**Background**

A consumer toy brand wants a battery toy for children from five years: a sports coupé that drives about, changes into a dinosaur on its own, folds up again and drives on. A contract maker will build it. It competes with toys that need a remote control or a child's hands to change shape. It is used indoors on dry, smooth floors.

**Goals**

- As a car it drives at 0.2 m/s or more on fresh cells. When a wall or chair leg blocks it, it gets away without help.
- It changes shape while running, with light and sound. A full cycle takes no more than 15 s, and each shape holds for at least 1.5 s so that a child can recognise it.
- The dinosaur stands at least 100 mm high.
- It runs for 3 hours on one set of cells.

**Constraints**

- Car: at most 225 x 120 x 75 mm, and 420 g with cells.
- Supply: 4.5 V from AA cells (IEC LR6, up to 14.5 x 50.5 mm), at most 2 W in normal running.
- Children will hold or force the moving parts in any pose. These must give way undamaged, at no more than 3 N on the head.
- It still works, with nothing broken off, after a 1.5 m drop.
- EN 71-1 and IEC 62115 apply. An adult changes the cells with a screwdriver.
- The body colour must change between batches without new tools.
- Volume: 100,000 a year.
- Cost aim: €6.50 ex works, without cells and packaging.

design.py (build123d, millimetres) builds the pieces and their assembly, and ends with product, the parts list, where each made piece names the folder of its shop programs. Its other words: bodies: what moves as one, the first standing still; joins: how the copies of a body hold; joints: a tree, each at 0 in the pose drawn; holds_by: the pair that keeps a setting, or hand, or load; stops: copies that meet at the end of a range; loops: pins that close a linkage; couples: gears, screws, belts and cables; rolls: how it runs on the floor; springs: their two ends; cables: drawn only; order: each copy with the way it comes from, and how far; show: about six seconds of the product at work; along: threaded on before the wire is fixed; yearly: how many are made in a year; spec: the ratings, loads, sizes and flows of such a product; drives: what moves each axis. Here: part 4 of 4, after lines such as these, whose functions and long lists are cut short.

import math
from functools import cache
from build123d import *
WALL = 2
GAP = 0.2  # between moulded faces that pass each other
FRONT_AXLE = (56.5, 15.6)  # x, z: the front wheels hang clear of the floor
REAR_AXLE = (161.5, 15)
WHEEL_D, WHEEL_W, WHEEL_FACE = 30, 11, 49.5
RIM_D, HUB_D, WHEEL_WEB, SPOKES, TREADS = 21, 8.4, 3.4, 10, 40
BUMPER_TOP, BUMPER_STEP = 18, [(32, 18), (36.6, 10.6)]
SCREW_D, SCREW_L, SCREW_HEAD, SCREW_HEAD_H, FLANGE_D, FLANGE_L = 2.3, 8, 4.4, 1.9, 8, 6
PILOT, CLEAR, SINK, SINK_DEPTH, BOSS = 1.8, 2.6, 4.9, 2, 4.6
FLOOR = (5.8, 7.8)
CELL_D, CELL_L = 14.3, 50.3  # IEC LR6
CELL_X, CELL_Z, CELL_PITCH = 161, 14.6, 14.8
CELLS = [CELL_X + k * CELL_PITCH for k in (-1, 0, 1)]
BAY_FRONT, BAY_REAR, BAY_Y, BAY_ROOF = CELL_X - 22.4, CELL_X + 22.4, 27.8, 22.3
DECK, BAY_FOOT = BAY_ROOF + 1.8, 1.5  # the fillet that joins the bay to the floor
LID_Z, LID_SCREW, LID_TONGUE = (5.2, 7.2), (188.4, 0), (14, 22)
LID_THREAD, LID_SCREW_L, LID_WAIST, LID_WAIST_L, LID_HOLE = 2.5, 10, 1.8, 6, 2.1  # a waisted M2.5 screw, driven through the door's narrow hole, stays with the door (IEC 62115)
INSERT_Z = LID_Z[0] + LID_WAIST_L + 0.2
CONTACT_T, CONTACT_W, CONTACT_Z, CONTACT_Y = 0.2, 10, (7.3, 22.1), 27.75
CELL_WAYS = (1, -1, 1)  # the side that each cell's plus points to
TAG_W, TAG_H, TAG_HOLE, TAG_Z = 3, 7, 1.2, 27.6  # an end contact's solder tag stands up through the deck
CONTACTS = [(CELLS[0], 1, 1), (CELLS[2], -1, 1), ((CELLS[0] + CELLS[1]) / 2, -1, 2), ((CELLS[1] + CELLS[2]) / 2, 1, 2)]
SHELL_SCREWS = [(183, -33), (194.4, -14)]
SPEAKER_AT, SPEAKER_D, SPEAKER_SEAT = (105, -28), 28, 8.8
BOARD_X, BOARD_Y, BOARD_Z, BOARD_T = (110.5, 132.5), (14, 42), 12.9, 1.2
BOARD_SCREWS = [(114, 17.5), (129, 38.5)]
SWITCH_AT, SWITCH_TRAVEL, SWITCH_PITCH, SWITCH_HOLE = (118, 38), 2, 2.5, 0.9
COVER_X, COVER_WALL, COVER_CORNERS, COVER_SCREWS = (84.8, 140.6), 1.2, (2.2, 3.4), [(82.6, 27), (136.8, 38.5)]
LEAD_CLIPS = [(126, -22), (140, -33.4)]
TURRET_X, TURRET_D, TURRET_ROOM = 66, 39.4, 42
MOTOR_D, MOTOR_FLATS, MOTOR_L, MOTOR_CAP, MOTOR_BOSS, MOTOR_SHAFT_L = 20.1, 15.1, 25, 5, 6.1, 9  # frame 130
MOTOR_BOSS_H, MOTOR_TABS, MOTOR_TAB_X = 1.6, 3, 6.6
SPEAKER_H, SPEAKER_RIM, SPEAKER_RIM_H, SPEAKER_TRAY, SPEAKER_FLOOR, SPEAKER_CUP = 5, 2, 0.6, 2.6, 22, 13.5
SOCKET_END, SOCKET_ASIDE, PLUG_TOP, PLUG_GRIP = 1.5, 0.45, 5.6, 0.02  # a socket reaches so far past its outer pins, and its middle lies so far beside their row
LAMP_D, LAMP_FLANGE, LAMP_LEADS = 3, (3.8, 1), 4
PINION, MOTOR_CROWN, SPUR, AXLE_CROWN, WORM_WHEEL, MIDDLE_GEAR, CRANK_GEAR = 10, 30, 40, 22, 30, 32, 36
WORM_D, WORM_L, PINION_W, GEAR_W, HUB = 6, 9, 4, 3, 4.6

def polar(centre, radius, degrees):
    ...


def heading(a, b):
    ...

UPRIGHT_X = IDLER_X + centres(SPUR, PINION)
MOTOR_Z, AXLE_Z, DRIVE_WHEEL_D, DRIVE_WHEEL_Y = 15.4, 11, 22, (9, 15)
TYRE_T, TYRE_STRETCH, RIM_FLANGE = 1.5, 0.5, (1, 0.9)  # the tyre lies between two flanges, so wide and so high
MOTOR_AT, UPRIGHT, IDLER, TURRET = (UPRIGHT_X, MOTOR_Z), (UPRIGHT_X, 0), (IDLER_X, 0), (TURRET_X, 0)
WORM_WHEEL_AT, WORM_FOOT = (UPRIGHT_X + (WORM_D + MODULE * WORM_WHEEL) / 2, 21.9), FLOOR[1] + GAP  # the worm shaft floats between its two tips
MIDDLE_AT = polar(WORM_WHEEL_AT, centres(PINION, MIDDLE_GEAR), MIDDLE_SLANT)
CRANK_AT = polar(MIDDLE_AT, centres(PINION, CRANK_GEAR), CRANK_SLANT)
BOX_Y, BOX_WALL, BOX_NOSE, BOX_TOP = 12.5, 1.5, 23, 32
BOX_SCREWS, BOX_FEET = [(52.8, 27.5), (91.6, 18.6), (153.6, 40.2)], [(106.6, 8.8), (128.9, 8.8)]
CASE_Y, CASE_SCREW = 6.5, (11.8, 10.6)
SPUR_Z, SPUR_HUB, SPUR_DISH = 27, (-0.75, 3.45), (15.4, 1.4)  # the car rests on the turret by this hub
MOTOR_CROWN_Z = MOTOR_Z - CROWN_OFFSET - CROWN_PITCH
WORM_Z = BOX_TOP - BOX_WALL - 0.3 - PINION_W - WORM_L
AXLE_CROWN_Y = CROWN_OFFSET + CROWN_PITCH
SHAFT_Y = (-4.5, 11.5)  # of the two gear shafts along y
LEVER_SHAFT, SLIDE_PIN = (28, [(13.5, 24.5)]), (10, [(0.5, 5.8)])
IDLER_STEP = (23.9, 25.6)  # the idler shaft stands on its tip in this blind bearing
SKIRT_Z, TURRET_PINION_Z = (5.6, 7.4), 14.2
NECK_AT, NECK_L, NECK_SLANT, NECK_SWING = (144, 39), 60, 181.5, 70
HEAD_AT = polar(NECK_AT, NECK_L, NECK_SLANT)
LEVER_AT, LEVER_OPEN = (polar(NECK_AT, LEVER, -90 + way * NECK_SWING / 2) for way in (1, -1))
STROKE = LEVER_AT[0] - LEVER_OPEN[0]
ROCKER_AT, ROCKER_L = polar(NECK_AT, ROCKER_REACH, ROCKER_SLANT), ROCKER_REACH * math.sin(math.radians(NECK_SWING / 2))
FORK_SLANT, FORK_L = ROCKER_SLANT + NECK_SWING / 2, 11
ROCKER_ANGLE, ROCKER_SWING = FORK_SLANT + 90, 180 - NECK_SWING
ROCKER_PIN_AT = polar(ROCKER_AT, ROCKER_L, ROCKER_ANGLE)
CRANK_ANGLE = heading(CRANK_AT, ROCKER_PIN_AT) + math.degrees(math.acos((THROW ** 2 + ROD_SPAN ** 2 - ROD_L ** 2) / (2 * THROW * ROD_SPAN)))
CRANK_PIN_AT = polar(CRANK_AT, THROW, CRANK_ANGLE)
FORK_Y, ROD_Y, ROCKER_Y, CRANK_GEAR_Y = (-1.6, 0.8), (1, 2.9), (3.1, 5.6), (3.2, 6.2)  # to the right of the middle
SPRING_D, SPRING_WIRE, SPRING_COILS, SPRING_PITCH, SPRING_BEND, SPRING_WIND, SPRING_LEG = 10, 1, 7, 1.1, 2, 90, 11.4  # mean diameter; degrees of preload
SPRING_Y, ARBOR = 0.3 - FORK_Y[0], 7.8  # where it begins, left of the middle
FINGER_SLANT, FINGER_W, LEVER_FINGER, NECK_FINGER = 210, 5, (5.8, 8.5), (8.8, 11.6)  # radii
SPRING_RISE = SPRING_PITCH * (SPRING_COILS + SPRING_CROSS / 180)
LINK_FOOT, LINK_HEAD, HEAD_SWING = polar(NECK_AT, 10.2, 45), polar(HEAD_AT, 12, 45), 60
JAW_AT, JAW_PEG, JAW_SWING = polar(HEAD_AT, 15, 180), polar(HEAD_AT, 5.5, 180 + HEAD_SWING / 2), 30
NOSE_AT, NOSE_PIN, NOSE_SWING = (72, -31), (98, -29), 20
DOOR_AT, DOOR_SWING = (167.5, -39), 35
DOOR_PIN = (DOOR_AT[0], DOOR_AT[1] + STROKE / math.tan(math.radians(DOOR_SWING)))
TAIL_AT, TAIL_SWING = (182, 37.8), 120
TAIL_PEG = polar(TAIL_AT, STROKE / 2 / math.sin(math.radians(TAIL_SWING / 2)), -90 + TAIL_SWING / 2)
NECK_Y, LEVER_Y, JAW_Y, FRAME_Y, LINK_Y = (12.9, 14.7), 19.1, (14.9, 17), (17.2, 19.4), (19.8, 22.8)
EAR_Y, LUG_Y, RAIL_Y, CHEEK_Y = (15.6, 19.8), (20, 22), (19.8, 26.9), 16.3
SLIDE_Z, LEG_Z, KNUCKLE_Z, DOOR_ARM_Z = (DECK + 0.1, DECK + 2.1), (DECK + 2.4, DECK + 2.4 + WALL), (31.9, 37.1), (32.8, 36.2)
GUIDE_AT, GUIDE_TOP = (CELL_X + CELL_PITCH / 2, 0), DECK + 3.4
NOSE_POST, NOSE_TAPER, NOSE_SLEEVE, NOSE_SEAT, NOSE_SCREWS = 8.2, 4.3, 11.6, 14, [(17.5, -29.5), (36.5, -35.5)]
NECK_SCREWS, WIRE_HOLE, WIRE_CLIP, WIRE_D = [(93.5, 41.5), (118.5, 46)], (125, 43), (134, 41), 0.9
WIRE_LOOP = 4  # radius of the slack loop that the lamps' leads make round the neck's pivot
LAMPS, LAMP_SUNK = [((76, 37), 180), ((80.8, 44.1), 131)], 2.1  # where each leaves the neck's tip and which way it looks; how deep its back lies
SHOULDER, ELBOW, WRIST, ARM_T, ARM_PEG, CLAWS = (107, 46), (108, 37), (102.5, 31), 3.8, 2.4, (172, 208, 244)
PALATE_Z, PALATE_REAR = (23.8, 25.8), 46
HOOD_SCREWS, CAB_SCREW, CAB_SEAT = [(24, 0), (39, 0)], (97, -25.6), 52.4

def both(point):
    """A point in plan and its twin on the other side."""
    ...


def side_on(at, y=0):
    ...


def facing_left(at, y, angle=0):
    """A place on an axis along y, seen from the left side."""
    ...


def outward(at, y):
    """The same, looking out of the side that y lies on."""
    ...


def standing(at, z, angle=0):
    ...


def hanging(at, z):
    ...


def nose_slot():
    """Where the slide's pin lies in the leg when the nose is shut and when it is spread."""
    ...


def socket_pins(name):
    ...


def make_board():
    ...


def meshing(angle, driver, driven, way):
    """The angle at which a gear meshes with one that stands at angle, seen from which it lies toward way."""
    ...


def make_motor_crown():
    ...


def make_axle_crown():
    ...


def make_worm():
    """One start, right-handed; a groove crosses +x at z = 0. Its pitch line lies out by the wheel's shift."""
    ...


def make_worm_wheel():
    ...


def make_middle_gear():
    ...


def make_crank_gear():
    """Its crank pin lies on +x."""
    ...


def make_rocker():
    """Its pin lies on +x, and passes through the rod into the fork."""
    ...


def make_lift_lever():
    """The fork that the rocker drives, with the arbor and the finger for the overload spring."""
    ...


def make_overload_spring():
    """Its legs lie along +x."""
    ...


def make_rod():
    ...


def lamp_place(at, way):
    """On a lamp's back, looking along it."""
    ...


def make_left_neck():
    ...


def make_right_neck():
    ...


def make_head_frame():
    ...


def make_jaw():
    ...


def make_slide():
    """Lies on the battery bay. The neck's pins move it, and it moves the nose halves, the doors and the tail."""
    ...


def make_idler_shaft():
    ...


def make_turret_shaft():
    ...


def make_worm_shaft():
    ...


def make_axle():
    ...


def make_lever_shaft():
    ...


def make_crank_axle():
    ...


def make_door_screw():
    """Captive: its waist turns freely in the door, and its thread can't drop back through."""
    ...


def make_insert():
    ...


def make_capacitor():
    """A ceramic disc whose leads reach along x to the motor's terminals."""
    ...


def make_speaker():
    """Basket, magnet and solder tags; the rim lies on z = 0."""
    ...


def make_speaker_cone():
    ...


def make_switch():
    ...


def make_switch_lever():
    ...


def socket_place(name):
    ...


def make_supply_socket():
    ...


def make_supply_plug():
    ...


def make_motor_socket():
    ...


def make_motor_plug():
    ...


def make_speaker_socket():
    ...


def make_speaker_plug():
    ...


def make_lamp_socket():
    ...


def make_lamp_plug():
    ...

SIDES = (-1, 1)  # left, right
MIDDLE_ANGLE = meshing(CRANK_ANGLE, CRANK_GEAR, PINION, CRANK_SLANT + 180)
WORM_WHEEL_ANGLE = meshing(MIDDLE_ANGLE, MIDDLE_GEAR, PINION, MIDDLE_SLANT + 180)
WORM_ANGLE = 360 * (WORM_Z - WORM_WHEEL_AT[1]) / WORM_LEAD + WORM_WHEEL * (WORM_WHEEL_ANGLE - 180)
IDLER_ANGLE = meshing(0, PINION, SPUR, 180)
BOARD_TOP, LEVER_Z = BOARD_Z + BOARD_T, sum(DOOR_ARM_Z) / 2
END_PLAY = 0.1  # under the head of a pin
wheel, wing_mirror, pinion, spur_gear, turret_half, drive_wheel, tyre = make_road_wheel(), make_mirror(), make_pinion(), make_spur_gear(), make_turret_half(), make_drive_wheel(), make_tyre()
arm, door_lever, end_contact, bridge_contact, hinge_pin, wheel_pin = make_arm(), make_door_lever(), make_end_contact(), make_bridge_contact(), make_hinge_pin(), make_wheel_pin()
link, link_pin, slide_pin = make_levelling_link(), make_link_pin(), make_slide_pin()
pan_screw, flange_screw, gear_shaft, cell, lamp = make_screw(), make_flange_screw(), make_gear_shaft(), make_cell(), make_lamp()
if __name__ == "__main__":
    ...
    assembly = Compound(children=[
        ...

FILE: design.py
        facing_left(MOTOR_AT, BOX_Y + MOTOR_L + MOTOR_TABS - 0.4) * make_capacitor(),  # Capacitor-1
        facing_left(MOTOR_AT, BOX_Y - MOTOR_BOSS_H - 0.6, -90) * pinion,  # Pinion-1
        standing(UPRIGHT, WORM_Z + WORM_L) * pinion,  # Pinion-2
        standing(TURRET, TURRET_PINION_Z, 90) * pinion,  # Pinion-3
        standing(UPRIGHT, MOTOR_CROWN_Z) * make_motor_crown(),  # Motor crown-1
        standing(UPRIGHT, WORM_Z, WORM_ANGLE % 360) * make_worm(),  # Worm-1
        standing(UPRIGHT, WORM_FOOT) * make_worm_shaft(),  # Worm shaft-1
        standing(IDLER, SPUR_Z, IDLER_ANGLE) * spur_gear,  # Spur gear-1
        standing(TURRET, SPUR_Z, meshing(IDLER_ANGLE, SPUR, SPUR, 180)) * spur_gear,  # Spur gear-2
        standing(IDLER, IDLER_STEP[0] + GAP) * make_idler_shaft(),  # Idler shaft-1
        *[facing_left(at, SHAFT_Y[1]) * gear_shaft for at in (WORM_WHEEL_AT, MIDDLE_AT)],  # Gear shaft
        standing(TURRET, TURRET_PINION_Z + GAP) * make_turret_shaft(),  # Turret shaft-1
        facing_left(WORM_WHEEL_AT, 0, WORM_WHEEL_ANGLE) * make_worm_wheel(),  # Worm wheel-1
        facing_left(MIDDLE_AT, 0, MIDDLE_ANGLE) * make_middle_gear(),  # Middle gear-1
        facing_left(CRANK_AT, 0, CRANK_ANGLE) * make_crank_gear(),  # Crank gear-1
        outward(CRANK_AT, CRANK_GEAR_Y[0] + GAP) * make_crank_axle(),  # Crank axle-1
        facing_left(CRANK_PIN_AT, ROD_Y[1], heading(CRANK_PIN_AT, ROCKER_PIN_AT)) * make_rod(),  # Rod-1
        facing_left(ROCKER_AT, 0, ROCKER_ANGLE) * make_rocker(),  # Rocker-1
        facing_left(NECK_AT, 0) * make_lift_lever(),  # Lift lever-1
        facing_left(NECK_AT, LEVER_SHAFT[0] / 2) * make_lever_shaft(),  # Lever shaft-1
        facing_left(NECK_AT, -SPRING_Y, FINGER_SLANT) * make_overload_spring(),  # Overload spring-1
        *[standing(TURRET, 0, angle) * turret_half for angle in (0, 180)],  # Turret half
        facing_left((TURRET_X, AXLE_Z), DRIVE_WHEEL_Y[1]) * make_axle(),  # Axle-1
        facing_left((TURRET_X, AXLE_Z), AXLE_CROWN_Y) * make_axle_crown(),  # Axle crown-1
        *[outward((TURRET_X, AXLE_Z), side * DRIVE_WHEEL_Y[0]) * drive_wheel for side in SIDES],  # Drive wheel
        *[outward((TURRET_X, AXLE_Z), side * (DRIVE_WHEEL_Y[0] + RIM_FLANGE[0])) * tyre for side in SIDES],  # Tyre
        Location() * make_left_neck(),  # Left neck-1
        Location() * make_right_neck(),  # Right neck-1
        *[facing_left((0, 0), side * (NECK_Y[1] + ARM_T / 2)) * arm for side in SIDES],  # Arm
        Location() * make_head_frame(),  # Head frame-1
        Location() * make_jaw(),  # Jaw-1
        *[facing_left(LINK_FOOT, y, heading(LINK_FOOT, LINK_HEAD)) * link for y in (-LINK_Y[0], LINK_Y[1])],  # Levelling link
        Location() * make_slide(),  # Slide-1
        *[place((0, 0), LEVER_Z) * door_lever for place in (standing, hanging)],  # Door lever
        *[Location((x, side * CONTACT_Y, CONTACT_Z[0]), (90, 90 - 90 * side, 0)) * end_contact for x, side, cells in CONTACTS if cells == 1],  # End contact
        *[Location((x, side * CONTACT_Y, CONTACT_Z[0]), (90, 90 - 90 * side, 0)) * bridge_contact for x, side, cells in CONTACTS if cells == 2],  # Bridge contact
        *[Location((x, -way * CELL_L / 2, CELL_Z), (-way * 90, 0, 0)) * cell for x, way in zip(CELLS, CELL_WAYS)],  # Cell
        standing((0, 0), BOARD_Z) * make_board(),  # Board-1
        hanging(SWITCH_AT, BOARD_Z) * make_switch(),  # Switch-1
        hanging(SWITCH_AT, BOARD_Z) * make_switch_lever(),  # Switch lever-1
        socket_place("supply") * make_supply_socket(),  # Supply socket-1
        socket_place("motor") * make_motor_socket(),  # Motor socket-1
        socket_place("speaker") * make_speaker_socket(),  # Speaker socket-1
        socket_place("lamps") * make_lamp_socket(),  # Lamp socket-1
        socket_place("supply") * make_supply_plug(),  # Supply plug-1
        socket_place("motor") * make_motor_plug(),  # Motor plug-1
        socket_place("speaker") * make_speaker_plug(),  # Speaker plug-1
        socket_place("lamps") * make_lamp_plug(),  # Lamp plug-1
        hanging(SPEAKER_AT, SPEAKER_SEAT) * make_speaker(),  # Speaker-1
        hanging(SPEAKER_AT, SPEAKER_SEAT) * make_speaker_cone(),  # Speaker cone-1
        *[lamp_place(*seat) * lamp for seat in LAMPS],  # Lamp
        *[outward(HEAD_AT, side * (FRAME_Y[1] + END_PLAY)) * hinge_pin for side in SIDES],  # Head pin
        *[outward(JAW_AT, side * (FRAME_Y[1] + END_PLAY)) * hinge_pin for side in SIDES],  # Jaw pin
        *[outward(TAIL_AT, side * (LUG_Y[1] + END_PLAY)) * hinge_pin for side in SIDES],  # Tail pin
        *[outward(LINK_HEAD, side * (LINK_Y[1] + END_PLAY)) * link_pin for side in SIDES],  # Link pin
        *[outward(LINK_FOOT, side * (LINK_Y[1] + END_PLAY)) * link_pin for side in SIDES],  # Anchor pin
        *[outward(LEVER_AT, side * (NECK_Y[0] + END_PLAY)) * slide_pin for side in SIDES],  # Slide pin
        *[outward(axle, side * (WHEEL_FACE - WHEEL_WEB - WALL + END_PLAY)) * wheel_pin for axle in (FRONT_AXLE, REAR_AXLE) for side in SIDES],  # Wheel pin
        *[outward(at, SINK_DEPTH - BOX_Y) * pan_screw for at in BOX_SCREWS],  # Gearbox screw
        *[outward((TURRET_X - side * CASE_SCREW[0], CASE_SCREW[1]), side * (CASE_Y - SINK_DEPTH)) * pan_screw for side in SIDES],  # Turret screw
        *[outward(at, SINK_DEPTH - NECK_Y[1]) * pan_screw for at in NECK_SCREWS],  # Neck screw
        *[hanging(at, FLOOR[0]) * pan_screw for foot in BOX_FEET for at in both(foot)],  # Foot screw
        *[hanging(at, BAY_ROOF) * pan_screw for spot in SHELL_SCREWS for at in both(spot)],  # Shell screw
        *[hanging(at, z) * pan_screw for spot, z in zip(NOSE_SCREWS, (BUMPER_TOP - WALL, LEG_Z[0])) for at in both(spot)],  # Nose screw
        *[hanging(at, PALATE_Z[0]) * pan_screw for at in HOOD_SCREWS],  # Hood screw
        *[hanging(at, CAB_SEAT - WALL) * pan_screw for at in both(CAB_SCREW)],  # Cab screw
        *[standing(at, BOARD_TOP) * pan_screw for at in BOARD_SCREWS],  # Board screw
        *[hanging(at, FLOOR[0]) * pan_screw for at in COVER_SCREWS],  # Cover screw
        hanging(LID_SCREW, LID_Z[0]) * make_door_screw(),  # Door screw-1
        hanging(LID_SCREW, INSERT_Z) * make_insert(),  # Insert-1
        *[standing(at, LEG_Z[1] + GAP) * flange_screw for at in both(NOSE_AT)],  # Post screw
        standing(GUIDE_AT, GUIDE_TOP) * flange_screw,  # Guide screw-1
    ])


def copies(name, *numbers):
    return [f"{name}-{n}" for n in numbers or (1,)]


def made(material, finish, *names, folder=None, **more):
    return {name: {"folder": folder or name.lower().replace(" ", "_"), "material": material, "finish": finish, **more} for name in names}


def bought(what, *names, **more):
    return {name: {"bought": what, **more} for name in names}


def hinge(name, on, at, axis, swing=None, **more):
    return {"name": name, "type": "hinge", "on": on, "moves": name, "at": list(at), "axis": axis, **({"range": sorted((0, swing))} if swing else {}), **more}


def slot(first, second, at, axis, along):
    return {"type": "slot", "between": [first, second], "at": list(at), "axis": axis, "along": list(along)}


def geared(follows, drive, ratio, follower, driver, **more):
    return {"follows": follows, "drive": drive, "ratio": ratio, "between": [follower, driver], **more}


def put(names, way=None, travel=0, **more):
    return {"put": [names] if isinstance(names, str) else names, **({"from": way, "travel": travel} if way else {}), **more}


def pair(name, travel):
    """One from each side."""
    return [put(f"{name}-{n}", side, travel) for n, side in LEFT_AND_RIGHT]


def group(name, *steps):
    return {"group": name, "steps": list(steps)}


def lead(colour, *points):
    return {"d": WIRE_D, "finish": f"{colour} plastic", "through": [[body, list(at), list(way)] for body, at, way in points]}


def wired_pin(name, pin):
    """Of a socket's first two pins, the rear one (1) or the front one (-1)."""
    return sorted(socket_pins(name)[:2])[pin > 0]


def plugged(name, pin, *onward):
    """A lead from its plug on the board."""
    return [("chassis", (*wired_pin(name, pin), BOARD_TOP + PLUG_TOP), UP), *[point if isinstance(point[0], str) else ("chassis", *point) for point in onward]]


def under_gearbox(x, z):
    """Across the car, in the passage behind the gearbox's foot."""
    return ((x, BOX_Y + 1, z), LEFT), ((x, -BOX_Y - 1, z), LEFT)


def spring_tip(side, rise):
    return list((facing_left(NECK_AT, -SPRING_Y, FINGER_SLANT) * Pos(SPRING_LEG, side * (FINGER_W + SPRING_WIRE) / 2, rise + SPRING_WIRE / 2)).position)


def lamp_tag(number, pin):
    return tuple((lamp_place(*LAMPS[number]) * Pos(pin * 1.25, 0, 0.6 - LAMP_LEADS)).position)


def clipped(number, layer, way):
    """Through a clip on the floor."""
    x, y = LEAD_CLIPS[number]
    return [((x + way[0] * along, y, FLOOR[1] + 0.6 + layer), way) for along in (-2, 2)]


def motor_lead(colour, pin):
    (x, y), behind = wired_pin("motor", pin), BOX_Y + MOTOR_L + MOTOR_TABS
    tab = UPRIGHT_X + pin * MOTOR_TAB_X
    return lead(colour, *plugged("motor", pin, ((x - 2.4, y + 3, 22), (-0.6, 0.8, 0)), ((tab + 3.4, behind - 1.4 + pin * 0.5, 21 - pin * 0.5), (-1, 0, -0.2)), ((tab, behind - 1.4, MOTOR_Z + 1), DOWN)))


def speaker_lead(colour, pin):
    (x, y), tag = wired_pin("speaker", 1), SPEAKER_AT[0] + (SPEAKER_CUP + SPEAKER_FLOOR) / 4
    return lead(colour, *plugged("speaker", pin, ((x + 2.4, y + pin * 0.6, 22.3), BACK), ((135.3, y + pin * 0.6, 19.4), DOWN), ((135.3, y + pin * 0.6, 15.6), DOWN), *under_gearbox(134.8, 12 + pin * 0.6),
                                 *clipped(0, (1 + pin) / 2, AHEAD), ((119.4, SPEAKER_AT[1] + 3 + pin, 12.8), (-1, -0.4, 0.3)), ((tag + 1, SPEAKER_AT[1] + pin * 1.4, SPEAKER_SEAT + 4.2), AHEAD)))


def lamp_lead(colour, pin):
    """It leaves the cover beside the gearbox, loops round the neck's pivot to the clip on the cheek, and climbs inside the neck. The loop unwinds as the neck rises."""
    (x, z), (px, pz), (cx, cz), apart = WIRE_HOLE, NECK_AT, WIRE_CLIP, pin * 0.5
    y = CHEEK_Y + 1.2 + apart
    return lead(colour, *plugged("lamps", pin, ((125.6, 15 + apart, 21.8), (1, -0.2, 0)), ((130, 14.6 + apart, 24.4), (0.3, 0, 1)), ((132.4, y, 31), (0.5, 0.1, 1)), ((cx + 4, y, pz - WIRE_LOOP), BACK), ((px, y, pz - WIRE_LOOP), BACK),
                                 ("neck", (px, y, pz + WIRE_LOOP), AHEAD), ("neck", (cx + 2, y, cz), AHEAD), ("neck", (cx - 2, y, cz), AHEAD), ("neck", (x + 3, y, z + apart), (-1, 0, 0.2)), ("neck", (x, NECK_Y[1], z + apart), LEFT),
                                 ("neck", (x - 4, 8 + apart, z - 1), (-1, -0.3, -0.2)), ("neck", (110, 4 + apart, 39.6), (-1, -0.1, -0.1)), ("neck", (93.5, 2 + apart, 37.3), AHEAD),
                                 ("neck", (85, 2.4, 37 + pin), (-1, -0.1, 0)), ("neck", lamp_tag(0, pin), (-0.5, -1, 0))))


UP, DOWN, LEFT, RIGHT, AHEAD, BACK = [0, 0, 1], [0, 0, -1], [0, -1, 0], [0, 1, 0], [-1, 0, 0], [1, 0, 0]
LEFT_AND_RIGHT = ((1, LEFT), (2, RIGHT))
GREEN, GREY, SMOKED, BLACK, WHITE = "#86c41e plastic", "#77747f plastic", "#202024 plastic", "#1c1c1e plastic", "#f0eee6 plastic"
THREAD = [{"male": True, "d": SCREW_D, "pitch": -1, "from": [0, 0, 0], "to": [0, 0, -FLANGE_L]}]
LID_SCREW_THREAD = [{"male": True, "d": LID_THREAD, "pitch": 0.45, "from": [0, 0, -LID_WAIST_L], "to": [0, 0, -LID_SCREW_L]}]
MOTOR, SPEAKER, SWITCH = "small brushed DC motor 130, 6 V, 9100 rpm", "small loudspeaker 28 x 5, 32 ohm, 0.5 W", "slide switch SPDT, 8.5 x 3.7, 2 mm travel, lever 5, 50 V 0.5 A"
SOCKET_COPIES, PLUG_COPIES = ([f"{load} {half}-1" for load in ("Supply", "Motor", "Speaker", "Lamp")] for half in ("socket", "plug"))
CYCLE = 360 * WORM_WHEEL * MIDDLE_GEAR * CRANK_GEAR / PINION ** 2  # degrees of the worm to one turn of the crank
NOSE_SLOT = [b - a for a, b in zip(*nose_slot())]
JAW_SLOT = [b - a for a, b in zip(JAW_AT, JAW_PEG)]

product = {
    "name": "Transforming dinosaur car",
    "yearly": 100000,
    "pieces": {
        **made("ABS", GREEN, "Left nose", "Right nose", "Hood", "Cab", "Left door", "Right door", "Rear shell", "Mirror"),
        **made("ABS", GREY, "Left bumper", "Right bumper", "Tail", "Left neck", "Right neck", "Arm", "Head frame", "Jaw", "Levelling link", "Door lever"),
        **made("ABS", SMOKED, "Windscreen", "Left glazing", "Right glazing"),  # the clear grade, in a deep tint that looks black until the lamps flash
        **made("ABS", BLACK, "Chassis", "Battery door", "Cover", "Left gearbox", "Right gearbox", "Turret half"),
        **made("PP", BLACK, "Road wheel", "Drive wheel"),
        **made("TPE", "black rubber", "Tyre"),
        **made("acetal (POM)", WHITE, "Pinion", "Motor crown", "Worm", "Spur gear", "Axle crown", "Worm wheel", "Middle gear", "Crank gear", "Rod", "Rocker", "Lift lever"),
        **made("acetal (POM)", BLACK, "Slide"),
        **made("spring steel", "steel", "Overload spring"),
        **made("spring steel", "nickel", "End contact", "Bridge contact", flexible=True),
        **made("cold-heading steel C10C", "blackened steel", "Head pin", "Jaw pin", "Tail pin", folder="hinge_pin"),
        **made("cold-heading steel C10C", "blackened steel", "Link pin", "Anchor pin", folder="link_pin"),
        **made("cold-heading steel C10C", "blackened steel", "Wheel pin", "Slide pin", "Idler shaft", "Turret shaft", "Worm shaft", "Lever shaft", "Axle"),
        **made("FR4", "green plastic", "Board"),
        **bought("TAPPING 2.3x8", "Gearbox screw", "Turret screw", "Neck screw", "Foot screw", "Shell screw", "Nose screw", "Hood screw", "Cab screw", "Board screw", "Cover screw"),
        **bought("washer-head tapping screw 2.3 x 6, head 8", "Post screw", "Guide screw", material="steel", finish="zinc steel", grams=0.5, threads=THREAD),
        **bought("ISO2338 2x16", "Gear shaft"),
        **bought("ISO2338 3x12", "Crank axle"),
        **bought("captive pan-head screw M2.5 x 10, waisted to 1.8", "Door screw", material="steel", finish="zinc steel", grams=0.5, threads=LID_SCREW_THREAD),
        **bought("INSERT M2.5x4", "Insert"),
        **bought("CELL AA", "Cell", grams=23.5),
        **bought("LED 3", "Lamp", finish="#e02818 plastic"),
        **bought(MOTOR, "Motor", material="steel", finish="zinc steel", grams=16.6),
        **bought(MOTOR, "Motor shaft", material="steel", finish="steel", grams=0.3),
        **bought("ceramic disc capacitor 100 nF 50 V", "Capacitor", material="ceramic", finish="#c88a3c plastic", grams=0.1),
        **bought(SPEAKER, "Speaker", material="steel", finish="zinc steel", grams=5.5),
        **bought(SPEAKER, "Speaker cone", material="PET", finish=BLACK, grams=0.2),
        **bought(SWITCH, "Switch", material="steel", finish="nickel", grams=0.3),
        **bought(SWITCH, "Switch lever", material="PA6", finish=BLACK, grams=0.05),
        **bought("JST ZH socket B3B-ZR, 3 ways, 1 A", "Supply socket", material="PA6", finish=WHITE, grams=0.11),
        **bought("JST ZH plug ZHR-3, 3 ways, 1 A", "Supply plug", material="PA6", finish=WHITE, grams=0.07),
        **bought("JST ZH socket B2B-ZR, 2 ways, 1 A", "Motor socket", material="PA6", finish=WHITE, grams=0.08),
        **bought("JST ZH plug ZHR-2, 2 ways, 1 A", "Motor plug", material="PA6", finish=WHITE, grams=0.05),
        **bought("Molex PicoBlade socket 53047-0210, 2 ways, 1 A", "Speaker socket", material="PA6", finish=WHITE, grams=0.06),
        **bought("Molex PicoBlade plug 51021-0200, 2 ways, 1 A", "Speaker plug", material="PA6", finish=WHITE, grams=0.04),
        **bought("Molex PicoBlade socket 53047-0310, 3 ways, 1 A", "Lamp socket", material="PA6", finish=WHITE, grams=0.08),
        **bought("Molex PicoBlade plug 51021-0300, 3 ways, 1 A", "Lamp plug", material="PA6", finish=WHITE, grams=0.05),
    },
    "bodies": {
        "chassis": ["Chassis-1"],
        "rotor": ["Motor shaft-1", "Pinion-1"],
        "worm": ["Worm shaft-1", "Motor crown-1", "Worm-1", "Pinion-2"],
        "idler": ["Idler shaft-1", "Spur gear-1"],
        "turret shaft": ["Turret shaft-1", "Spur gear-2", "Pinion-3"],
        "turret": copies("Turret half", 1, 2) + copies("Turret screw", 1, 2),
        "drive wheels": ["Axle-1", "Axle crown-1"] + copies("Drive wheel", 1, 2) + copies("Tyre", 1, 2),
        "worm wheel": ["Worm wheel-1"],
        "middle gear": ["Middle gear-1"],
        "crank": ["Crank gear-1"],
        "rod": ["Rod-1"],
        "rocker": ["Rocker-1"],
        "neck": ["Left neck-1", "Right neck-1", "Lift lever-1", "Lever shaft-1", "Overload spring-1"]  # the neck leaves the lift lever only while a hand forces it
        + [copy for name in ("Arm", "Lamp", "Neck screw", "Head pin", "Slide pin") for copy in copies(name, 1, 2)],
        "head": ["Head frame-1", "Hood-1", "Cab-1", "Windscreen-1"] + [copy for name in ("Mirror", "Link pin", "Hood screw", "Cab screw") for copy in copies(name, 1, 2)],
        "jaw": ["Jaw-1"] + copies("Jaw pin", 1, 2),
        "left link": ["Levelling link-1"],
        "right link": ["Levelling link-2"],
        "slide": ["Slide-1"],
        "left nose": ["Left nose-1", "Left bumper-1", "Wheel pin-1"] + copies("Nose screw", 1, 3),
        "right nose": ["Right nose-1", "Right bumper-1", "Wheel pin-2"] + copies("Nose screw", 2, 4),
        "left door": ["Left door-1", "Left glazing-1", "Door lever-1"],
        "right door": ["Right door-1", "Right glazing-1", "Door lever-2"],
        "tail": ["Tail-1"],
        "front left wheel": ["Road wheel-1"],
        "front right wheel": ["Road wheel-2"],
        "rear left wheel": ["Road wheel-3"],
        "rear right wheel": ["Road wheel-4"],
        "switch": ["Switch lever-1"],
    },
    "joins": [
        *[[gear, shaft, "press"] for shaft, gears in {
            "Motor shaft-1": ["Pinion-1"], "Worm shaft-1": ["Motor crown-1", "Worm-1", "Pinion-2"], "Idler shaft-1": ["Spur gear-1"], "Turret shaft-1": ["Spur gear-2", "Pinion-3"],
            "Lever shaft-1": ["Lift lever-1"], "Axle-1": ["Axle crown-1", "Drive wheel-1", "Drive wheel-2"], "Drive wheel-1": ["Tyre-1"], "Drive wheel-2": ["Tyre-2"]}.items() for gear in gears],
        *[[pin, piece, "press"] for piece, pins in {
            "Left gearbox-1": ["Anchor pin-1"], "Right gearbox-1": ["Anchor pin-2", "Crank axle-1", "Motor-1"], "Left neck-1": ["Head pin-1", "Slide pin-1"], "Right neck-1": ["Head pin-2", "Slide pin-2"],
            "Head frame-1": copies("Link pin", 1, 2), "Jaw-1": copies("Jaw pin", 1, 2), "Chassis-1": copies("Tail pin", 1, 2) + copies("Wheel pin", 3, 4) + ["Insert-1"],
            "Left bumper-1": ["Wheel pin-1"], "Right bumper-1": ["Wheel pin-2"]}.items() for pin in pins],
        *[[part, piece, "glue"] for piece, parts in {
            "Cab-1": ["Windscreen-1", "Mirror-1", "Mirror-2"], "Left door-1": ["Left glazing-1", "Door lever-1"], "Right door-1": ["Right glazing-1", "Door lever-2"], "Left neck-1": ["Arm-1"],
            "Right neck-1": ["Arm-2"], "Chassis-1": ["Speaker-1"]}.items() for part in parts],
        *[[part, "Board-1", "solder"] for part in ["Switch-1"] + SOCKET_COPIES],
        *[[*halves, "press"] for halves in zip(PLUG_COPIES, SOCKET_COPIES)],
        ["Capacitor-1", "Motor-1", "solder"],
    ],
    "joints": [
        hinge("crank", "chassis", side_on(CRANK_AT), RIGHT),
        hinge("middle gear", "chassis", side_on(MIDDLE_AT), RIGHT),
        hinge("worm wheel", "chassis", side_on(WORM_WHEEL_AT), RIGHT),
        hinge("worm", "chassis", (*UPRIGHT, WORM_Z), UP),
        hinge("rotor", "chassis", side_on(MOTOR_AT, BOX_Y), RIGHT),
        hinge("idler", "chassis", (*IDLER, SPUR_Z), UP),
        hinge("turret shaft", "chassis", (*TURRET, SPUR_Z), UP),
        hinge("turret", "chassis", (*TURRET, BOX_NOSE), UP),
        hinge("drive wheels", "turret", side_on((TURRET_X, AXLE_Z)), RIGHT),
        hinge("rod", "crank", side_on(CRANK_PIN_AT, ROD_Y[0]), RIGHT),
        hinge("rocker", "chassis", side_on(ROCKER_AT, ROCKER_Y[1]), RIGHT),
        hinge("neck", "chassis", side_on(NECK_AT), RIGHT, NECK_SWING),
        hinge("head", "neck", side_on(HEAD_AT), RIGHT, -HEAD_SWING),
        hinge("left link", "chassis", side_on(LINK_FOOT, -LINK_Y[0]), RIGHT),
        hinge("right link", "chassis", side_on(LINK_FOOT, LINK_Y[0]), RIGHT),
        hinge("jaw", "head", side_on(JAW_AT), RIGHT, -JAW_SWING),
        {"name": "slide", "type": "slide", "on": "chassis", "moves": "slide", "at": [*GUIDE_AT, SLIDE_Z[1]], "axis": AHEAD, "range": [0, STROKE]},
        hinge("left nose", "chassis", (*NOSE_AT, LEG_Z[0]), UP, NOSE_SWING),
        hinge("right nose", "chassis", (*both(NOSE_AT)[1], LEG_Z[0]), DOWN, NOSE_SWING),
        hinge("left door", "chassis", (*DOOR_AT, LEVER_Z), UP, DOOR_SWING),
        hinge("right door", "chassis", (*both(DOOR_AT)[1], LEVER_Z), DOWN, DOOR_SWING),
        hinge("tail", "chassis", side_on(TAIL_AT), RIGHT, TAIL_SWING),
        hinge("front left wheel", "left nose", side_on(FRONT_AXLE, WHEEL_W / 2 - WHEEL_FACE), RIGHT),
        hinge("front right wheel", "right nose", side_on(FRONT_AXLE, WHEEL_FACE - WHEEL_W / 2), RIGHT),
        hinge("rear left wheel", "chassis", side_on(REAR_AXLE, WHEEL_W / 2 - WHEEL_FACE), RIGHT),
        hinge("rear right wheel", "chassis", side_on(REAR_AXLE, WHEEL_FACE - WHEEL_W / 2), RIGHT),
        {"name": "switch", "type": "slide", "on": "chassis", "moves": "switch", "at": [*SWITCH_AT, FLOOR[1]], "axis": BACK, "range": [0, SWITCH_TRAVEL], "holds_by": ["Switch lever-1", "Switch-1"]},
    ],
    "stops": [{"joint": "switch", "at": end, "between": ["Switch lever-1", "Switch-1"]} for end in (0, SWITCH_TRAVEL)],

    "loops": [
        {"between": ["rod", "rocker"], "at": side_on(ROCKER_PIN_AT, ROD_Y[0]), "axis": RIGHT},
        slot("neck", "rocker", side_on(ROCKER_PIN_AT, sum(FORK_Y) / 2), RIGHT, side_on(polar((0, 0), 1, FORK_SLANT))),
        {"between": ["left link", "head"], "at": side_on(LINK_HEAD, -LINK_Y[0]), "axis": RIGHT},
        {"between": ["right link", "head"], "at": side_on(LINK_HEAD, LINK_Y[0]), "axis": RIGHT},
        slot("jaw", "neck", side_on(JAW_PEG, -sum(JAW_Y) / 2), RIGHT, side_on(JAW_SLOT)),
        slot("slide", "neck", side_on(LEVER_AT, -RAIL_Y[0] - 1), RIGHT, UP),
        slot("slide", "tail", side_on(TAIL_PEG, -LUG_Y[1] - 2), RIGHT, UP),
        slot("left nose", "slide", (*NOSE_PIN, LEG_Z[0] + 1), UP, (*NOSE_SLOT, 0)),
        slot("right nose", "slide", (*both(NOSE_PIN)[1], LEG_Z[0] + 1), UP, (*both(NOSE_SLOT)[1], 0)),
        slot("left door", "slide", (*DOOR_PIN, LEVER_Z), UP, RIGHT),
        slot("right door", "slide", (*both(DOOR_PIN)[1], LEVER_Z), UP, LEFT),
    ],
    "springs": [{"copy": "Overload spring-1", "from": ["neck", spring_tip(-1, 0)], "to": ["neck", spring_tip(1, SPRING_RISE)]}],
    "couples": [
        geared("rotor", "worm", MOTOR_CROWN / PINION, "Pinion-1", "Motor crown-1"),
        geared("worm wheel", "worm", -1 / WORM_WHEEL, "Worm wheel-1", "Worm-1"),
        geared("middle gear", "worm wheel", -PINION / MIDDLE_GEAR, "Middle gear-1", "Worm wheel-1"),
        geared("crank", "middle gear", -PINION / CRANK_GEAR, "Crank gear-1", "Middle gear-1"),
        geared("idler", "worm", -PINION / SPUR, "Spur gear-1", "Pinion-2"),
        geared("turret shaft", "idler", -1, "Spur gear-2", "Spur gear-1"),
        geared("drive wheels", "turret shaft", -PINION / AXLE_CROWN, "Axle crown-1", "Pinion-3"),  # a differential: they follow the shaft less the turret, which swivels when they are blocked
    ],
    "rolls": {"along": AHEAD, "wheels": [["drive wheels", "Tyre-1", "Tyre-2"], ["rear left wheel", "Road wheel-3"], ["rear right wheel", "Road wheel-4"]], "driven_by": "drive wheels"},
    "drives": [
        {"joint": "worm", "by": ["Motor-1", "Motor shaft-1"], "rated": 0.0013, "peak": 0.0037, "speed": 11000},  # on 4.5 V the motor idles at 6800 rpm and stalls at 1.45 N mm; 3 to 1, 85%
    ],
    # One rail: three AA cells, 4.5 V, 0.25 A while it runs and roars and 0.45 A with the motor stalled, by the supply plug through a resettable fuse of 0.5 A, a MOSFET that blocks reversed cells, and the slide switch, the only stop.
    # On it: the controller, which lights both lamps through a resistor by the lamp plug, runs the motor through a MOSFET by the motor plug, and cuts it off when a shunt shows it stalled for 2 s;
    # and the voice chip, which drives the speaker (0.14 A at the most) through a transistor by the speaker plug.
    "cables": [
        lead("red", *plugged("supply", 1, ((132.6, 32.4, 22.2), BACK), ((135.8, 32.2, 18), (0.2, 0, -1)), ((140, 31.9, 13.4), BACK), ((144.6, 32, 19), (0.2, 0, 1)), ((CELLS[0], 31.6, 25), UP), ((CELLS[0], CONTACT_Y, TAG_Z), LEFT))),
        lead("black", *plugged("supply", -1, ((131.4, 30, 22.2), (1, -0.3, 0)), ((134.8, 28.4, 18), (0, -0.3, -1)), ((134.4, 22, 10.4), LEFT), *under_gearbox(134.4, 10.2), ((134.4, -28.6, 9.4), LEFT), *clipped(1, 0, BACK),
                               ((150, -31.6, 15), (1, 0.1, 1)), ((156.4, -31, DECK - 0.4), (0.6, 0.1, 1)), ((162, -29.3, DECK + 0.8), BACK), ((171, -29.3, DECK + 0.7), BACK), ((CELLS[2] - 0.8, -30.6, TAG_Z - 0.6), (1, 0.2, 0.4)), ((CELLS[2], -CONTACT_Y, TAG_Z), RIGHT))),
        *[wire(colour, pin) for wire in (motor_lead, speaker_lead, lamp_lead) for colour, pin in (("red", 1), ("black", -1))],
        *[lead(colour, ("neck", lamp_tag(0, pin), LEFT), ("neck", (83.6 - pin, pin - 3.2, 38.5), (1, 0, 1)), ("neck", lamp_tag(1, -pin), RIGHT)) for colour, pin in (("red", 1), ("black", -1))],
    ],
    "order": [
        group("axle", put("Axle-1"), put("Axle crown-1", RIGHT, 22)),
        group("spindle", put("Turret shaft-1"), put("Pinion-3", DOWN, 6), put("Spur gear-2", UP, 8)),
        *[group(f"wheel {n}", put(f"Drive wheel-{n}"), put(f"Tyre-{n}", side, 6)) for n, side in LEFT_AND_RIGHT],
        group("turret", put("Turret half-2"), put("@axle", LEFT, 30), put("@spindle", LEFT, 20), put("Turret half-1", LEFT, 22), *pair("Turret screw", 9), *[put(f"@wheel {n}", side, 8) for n, side in LEFT_AND_RIGHT]),
        group("idler", put("Idler shaft-1"), put("Spur gear-1", UP, 9)),
        group("worm", put("Worm shaft-1"), put("Motor crown-1", DOWN, 12), put("Worm-1", UP, 17), put("Pinion-2", UP, 8)),
        group("uprights", put("@turret"), put("@idler", UP, 12), put("@worm", BACK, 12)),
        group("motor", put(["Motor-1", "Motor shaft-1"]), put("Pinion-1", LEFT, 9), put("Capacitor-1", RIGHT, 4)),
        group("lever", put("Lever shaft-1"), put("Lift lever-1", LEFT, 17), put("Overload spring-1", LEFT, 14)),
        group("gearbox", put("Right gearbox-1"), put(copies("Gear shaft", 1, 2) + ["Crank axle-1"], LEFT, 26), put("Middle gear-1", LEFT, 20), put("Crank gear-1", LEFT, 22), put("Rocker-1", LEFT, 24), put("Rod-1", LEFT, 14),
              put("@uprights", LEFT, 40), put("Worm wheel-1", LEFT, 22), put("@lever", LEFT, 26), put("Left gearbox-1", LEFT, 26), put(copies("Gearbox screw", 1, 2, 3), LEFT, 9), put("@motor", RIGHT, 20),
              put("Right neck-1", RIGHT, 32), put(copies("Lamp", 1, 2), LEFT, 14), put("Left neck-1", LEFT, 20), put(copies("Neck screw", 1, 2), LEFT, 9), *pair("Arm", 5)),
        group("board", put("Board-1"), put(["Switch-1", "Switch lever-1"], DOWN, 5), put(SOCKET_COPIES, UP, 5)),
        group("cab", put("Cab-1"), put("Windscreen-1", DOWN, 25)),
        group("head", put("Head frame-1"), put("@cab", UP, 20), put(copies("Cab screw", 1, 2), DOWN, 12), put("Hood-1", UP, 25), put(copies("Hood screw", 1, 2), DOWN, 16), put("Jaw-1", DOWN, 30), *pair("Jaw pin", 8)),
        group("left door", put("Left door-1"), put("Left glazing-1", RIGHT, 16)),
        group("right door", put("Right door-1"), put("Right glazing-1", LEFT, 16)),
        put("Chassis-1"), put("Insert-1", DOWN, 10),
        put(copies("End contact", 1, 2) + copies("Bridge contact", 1, 2), DOWN, 26),  # their barbs hold them in their slots while the battery door is off
        put(["Speaker-1", "Speaker cone-1"], UP, 10),
        put("@board", UP, 20), put(copies("Board screw", 1, 2), UP, 9),
        put("@gearbox", UP, 45), put(copies("Foot screw", 1, 2, 3, 4), DOWN, 9), put(PLUG_COPIES, UP, 8),
        put("Cover-1", path=[[0, 0, 6.4], [0, 8, 0], [0, 0, 20]]), put(copies("Cover screw", 1, 2), DOWN, 9),
        put("Slide-1", UP, 35), put("Guide screw-1", UP, 9), *pair("Slide pin", 15),
        put("Left bumper-1", UP, 18), put("Right bumper-1", UP, 18), put(copies("Post screw", 1, 2), UP, 9),
        put(copies("Door lever", 1, 2), UP, 20),
        put("@head", path=[[-3.4, 0, 0.9], [0, 0, 55]]), *pair("Head pin", 8), *[put(f"Levelling link-{n}", path=[[0, 0, -2], [0, 8 * side[1], 0]]) for n, side in LEFT_AND_RIGHT], *pair("Link pin", 10), *pair("Anchor pin", 10),
        put("Tail-1", UP, 22), *pair("Tail pin", 8),
        put("Rear shell-1", UP, 50), put(copies("Shell screw", 1, 2, 3, 4), DOWN, 22),
        put("Left nose-1", LEFT, 50), put("Right nose-1", RIGHT, 50), put(copies("Nose screw", 1, 2, 3, 4), DOWN, 22),
        put("@left door", LEFT, 22), put("@right door", RIGHT, 22), put(copies("Mirror", 1, 2), UP, 5),
        put(copies("Road wheel", 1, 3), LEFT, 14), put(copies("Road wheel", 2, 4), RIGHT, 14), put(copies("Wheel pin", 1, 3), LEFT, 20), put(copies("Wheel pin", 2, 4), RIGHT, 20),
        put(copies("Cell", 1, 2, 3), DOWN, 20), put("Battery door-1", turn={"at": [BAY_FRONT - 2.4, 0, LID_Z[0]], "axis": RIGHT, "angle": 12}, path=[[3, 0, -0.65], [0, 0, -8]]), put("Door screw-1", DOWN, 12),
    ],
    "show": [
        {"move": {"switch": SWITCH_TRAVEL}, "light": True, "seconds": 0.3},
        {"move": {"worm": CYCLE / 2}, "seconds": 2.6},
        {"move": {"worm": CYCLE / 2 + 360 * SPUR / PINION, "turret": 360}, "seconds": 0.8},
        {"move": {"worm": CYCLE}, "seconds": 2.6},
    ],
    "spec": {"size": [200, 108, 64], "grams": 370, "volts": 4.5, "watts": 2, "run_hours": 3, "use": "toy", "drop_mm": 1500},
}
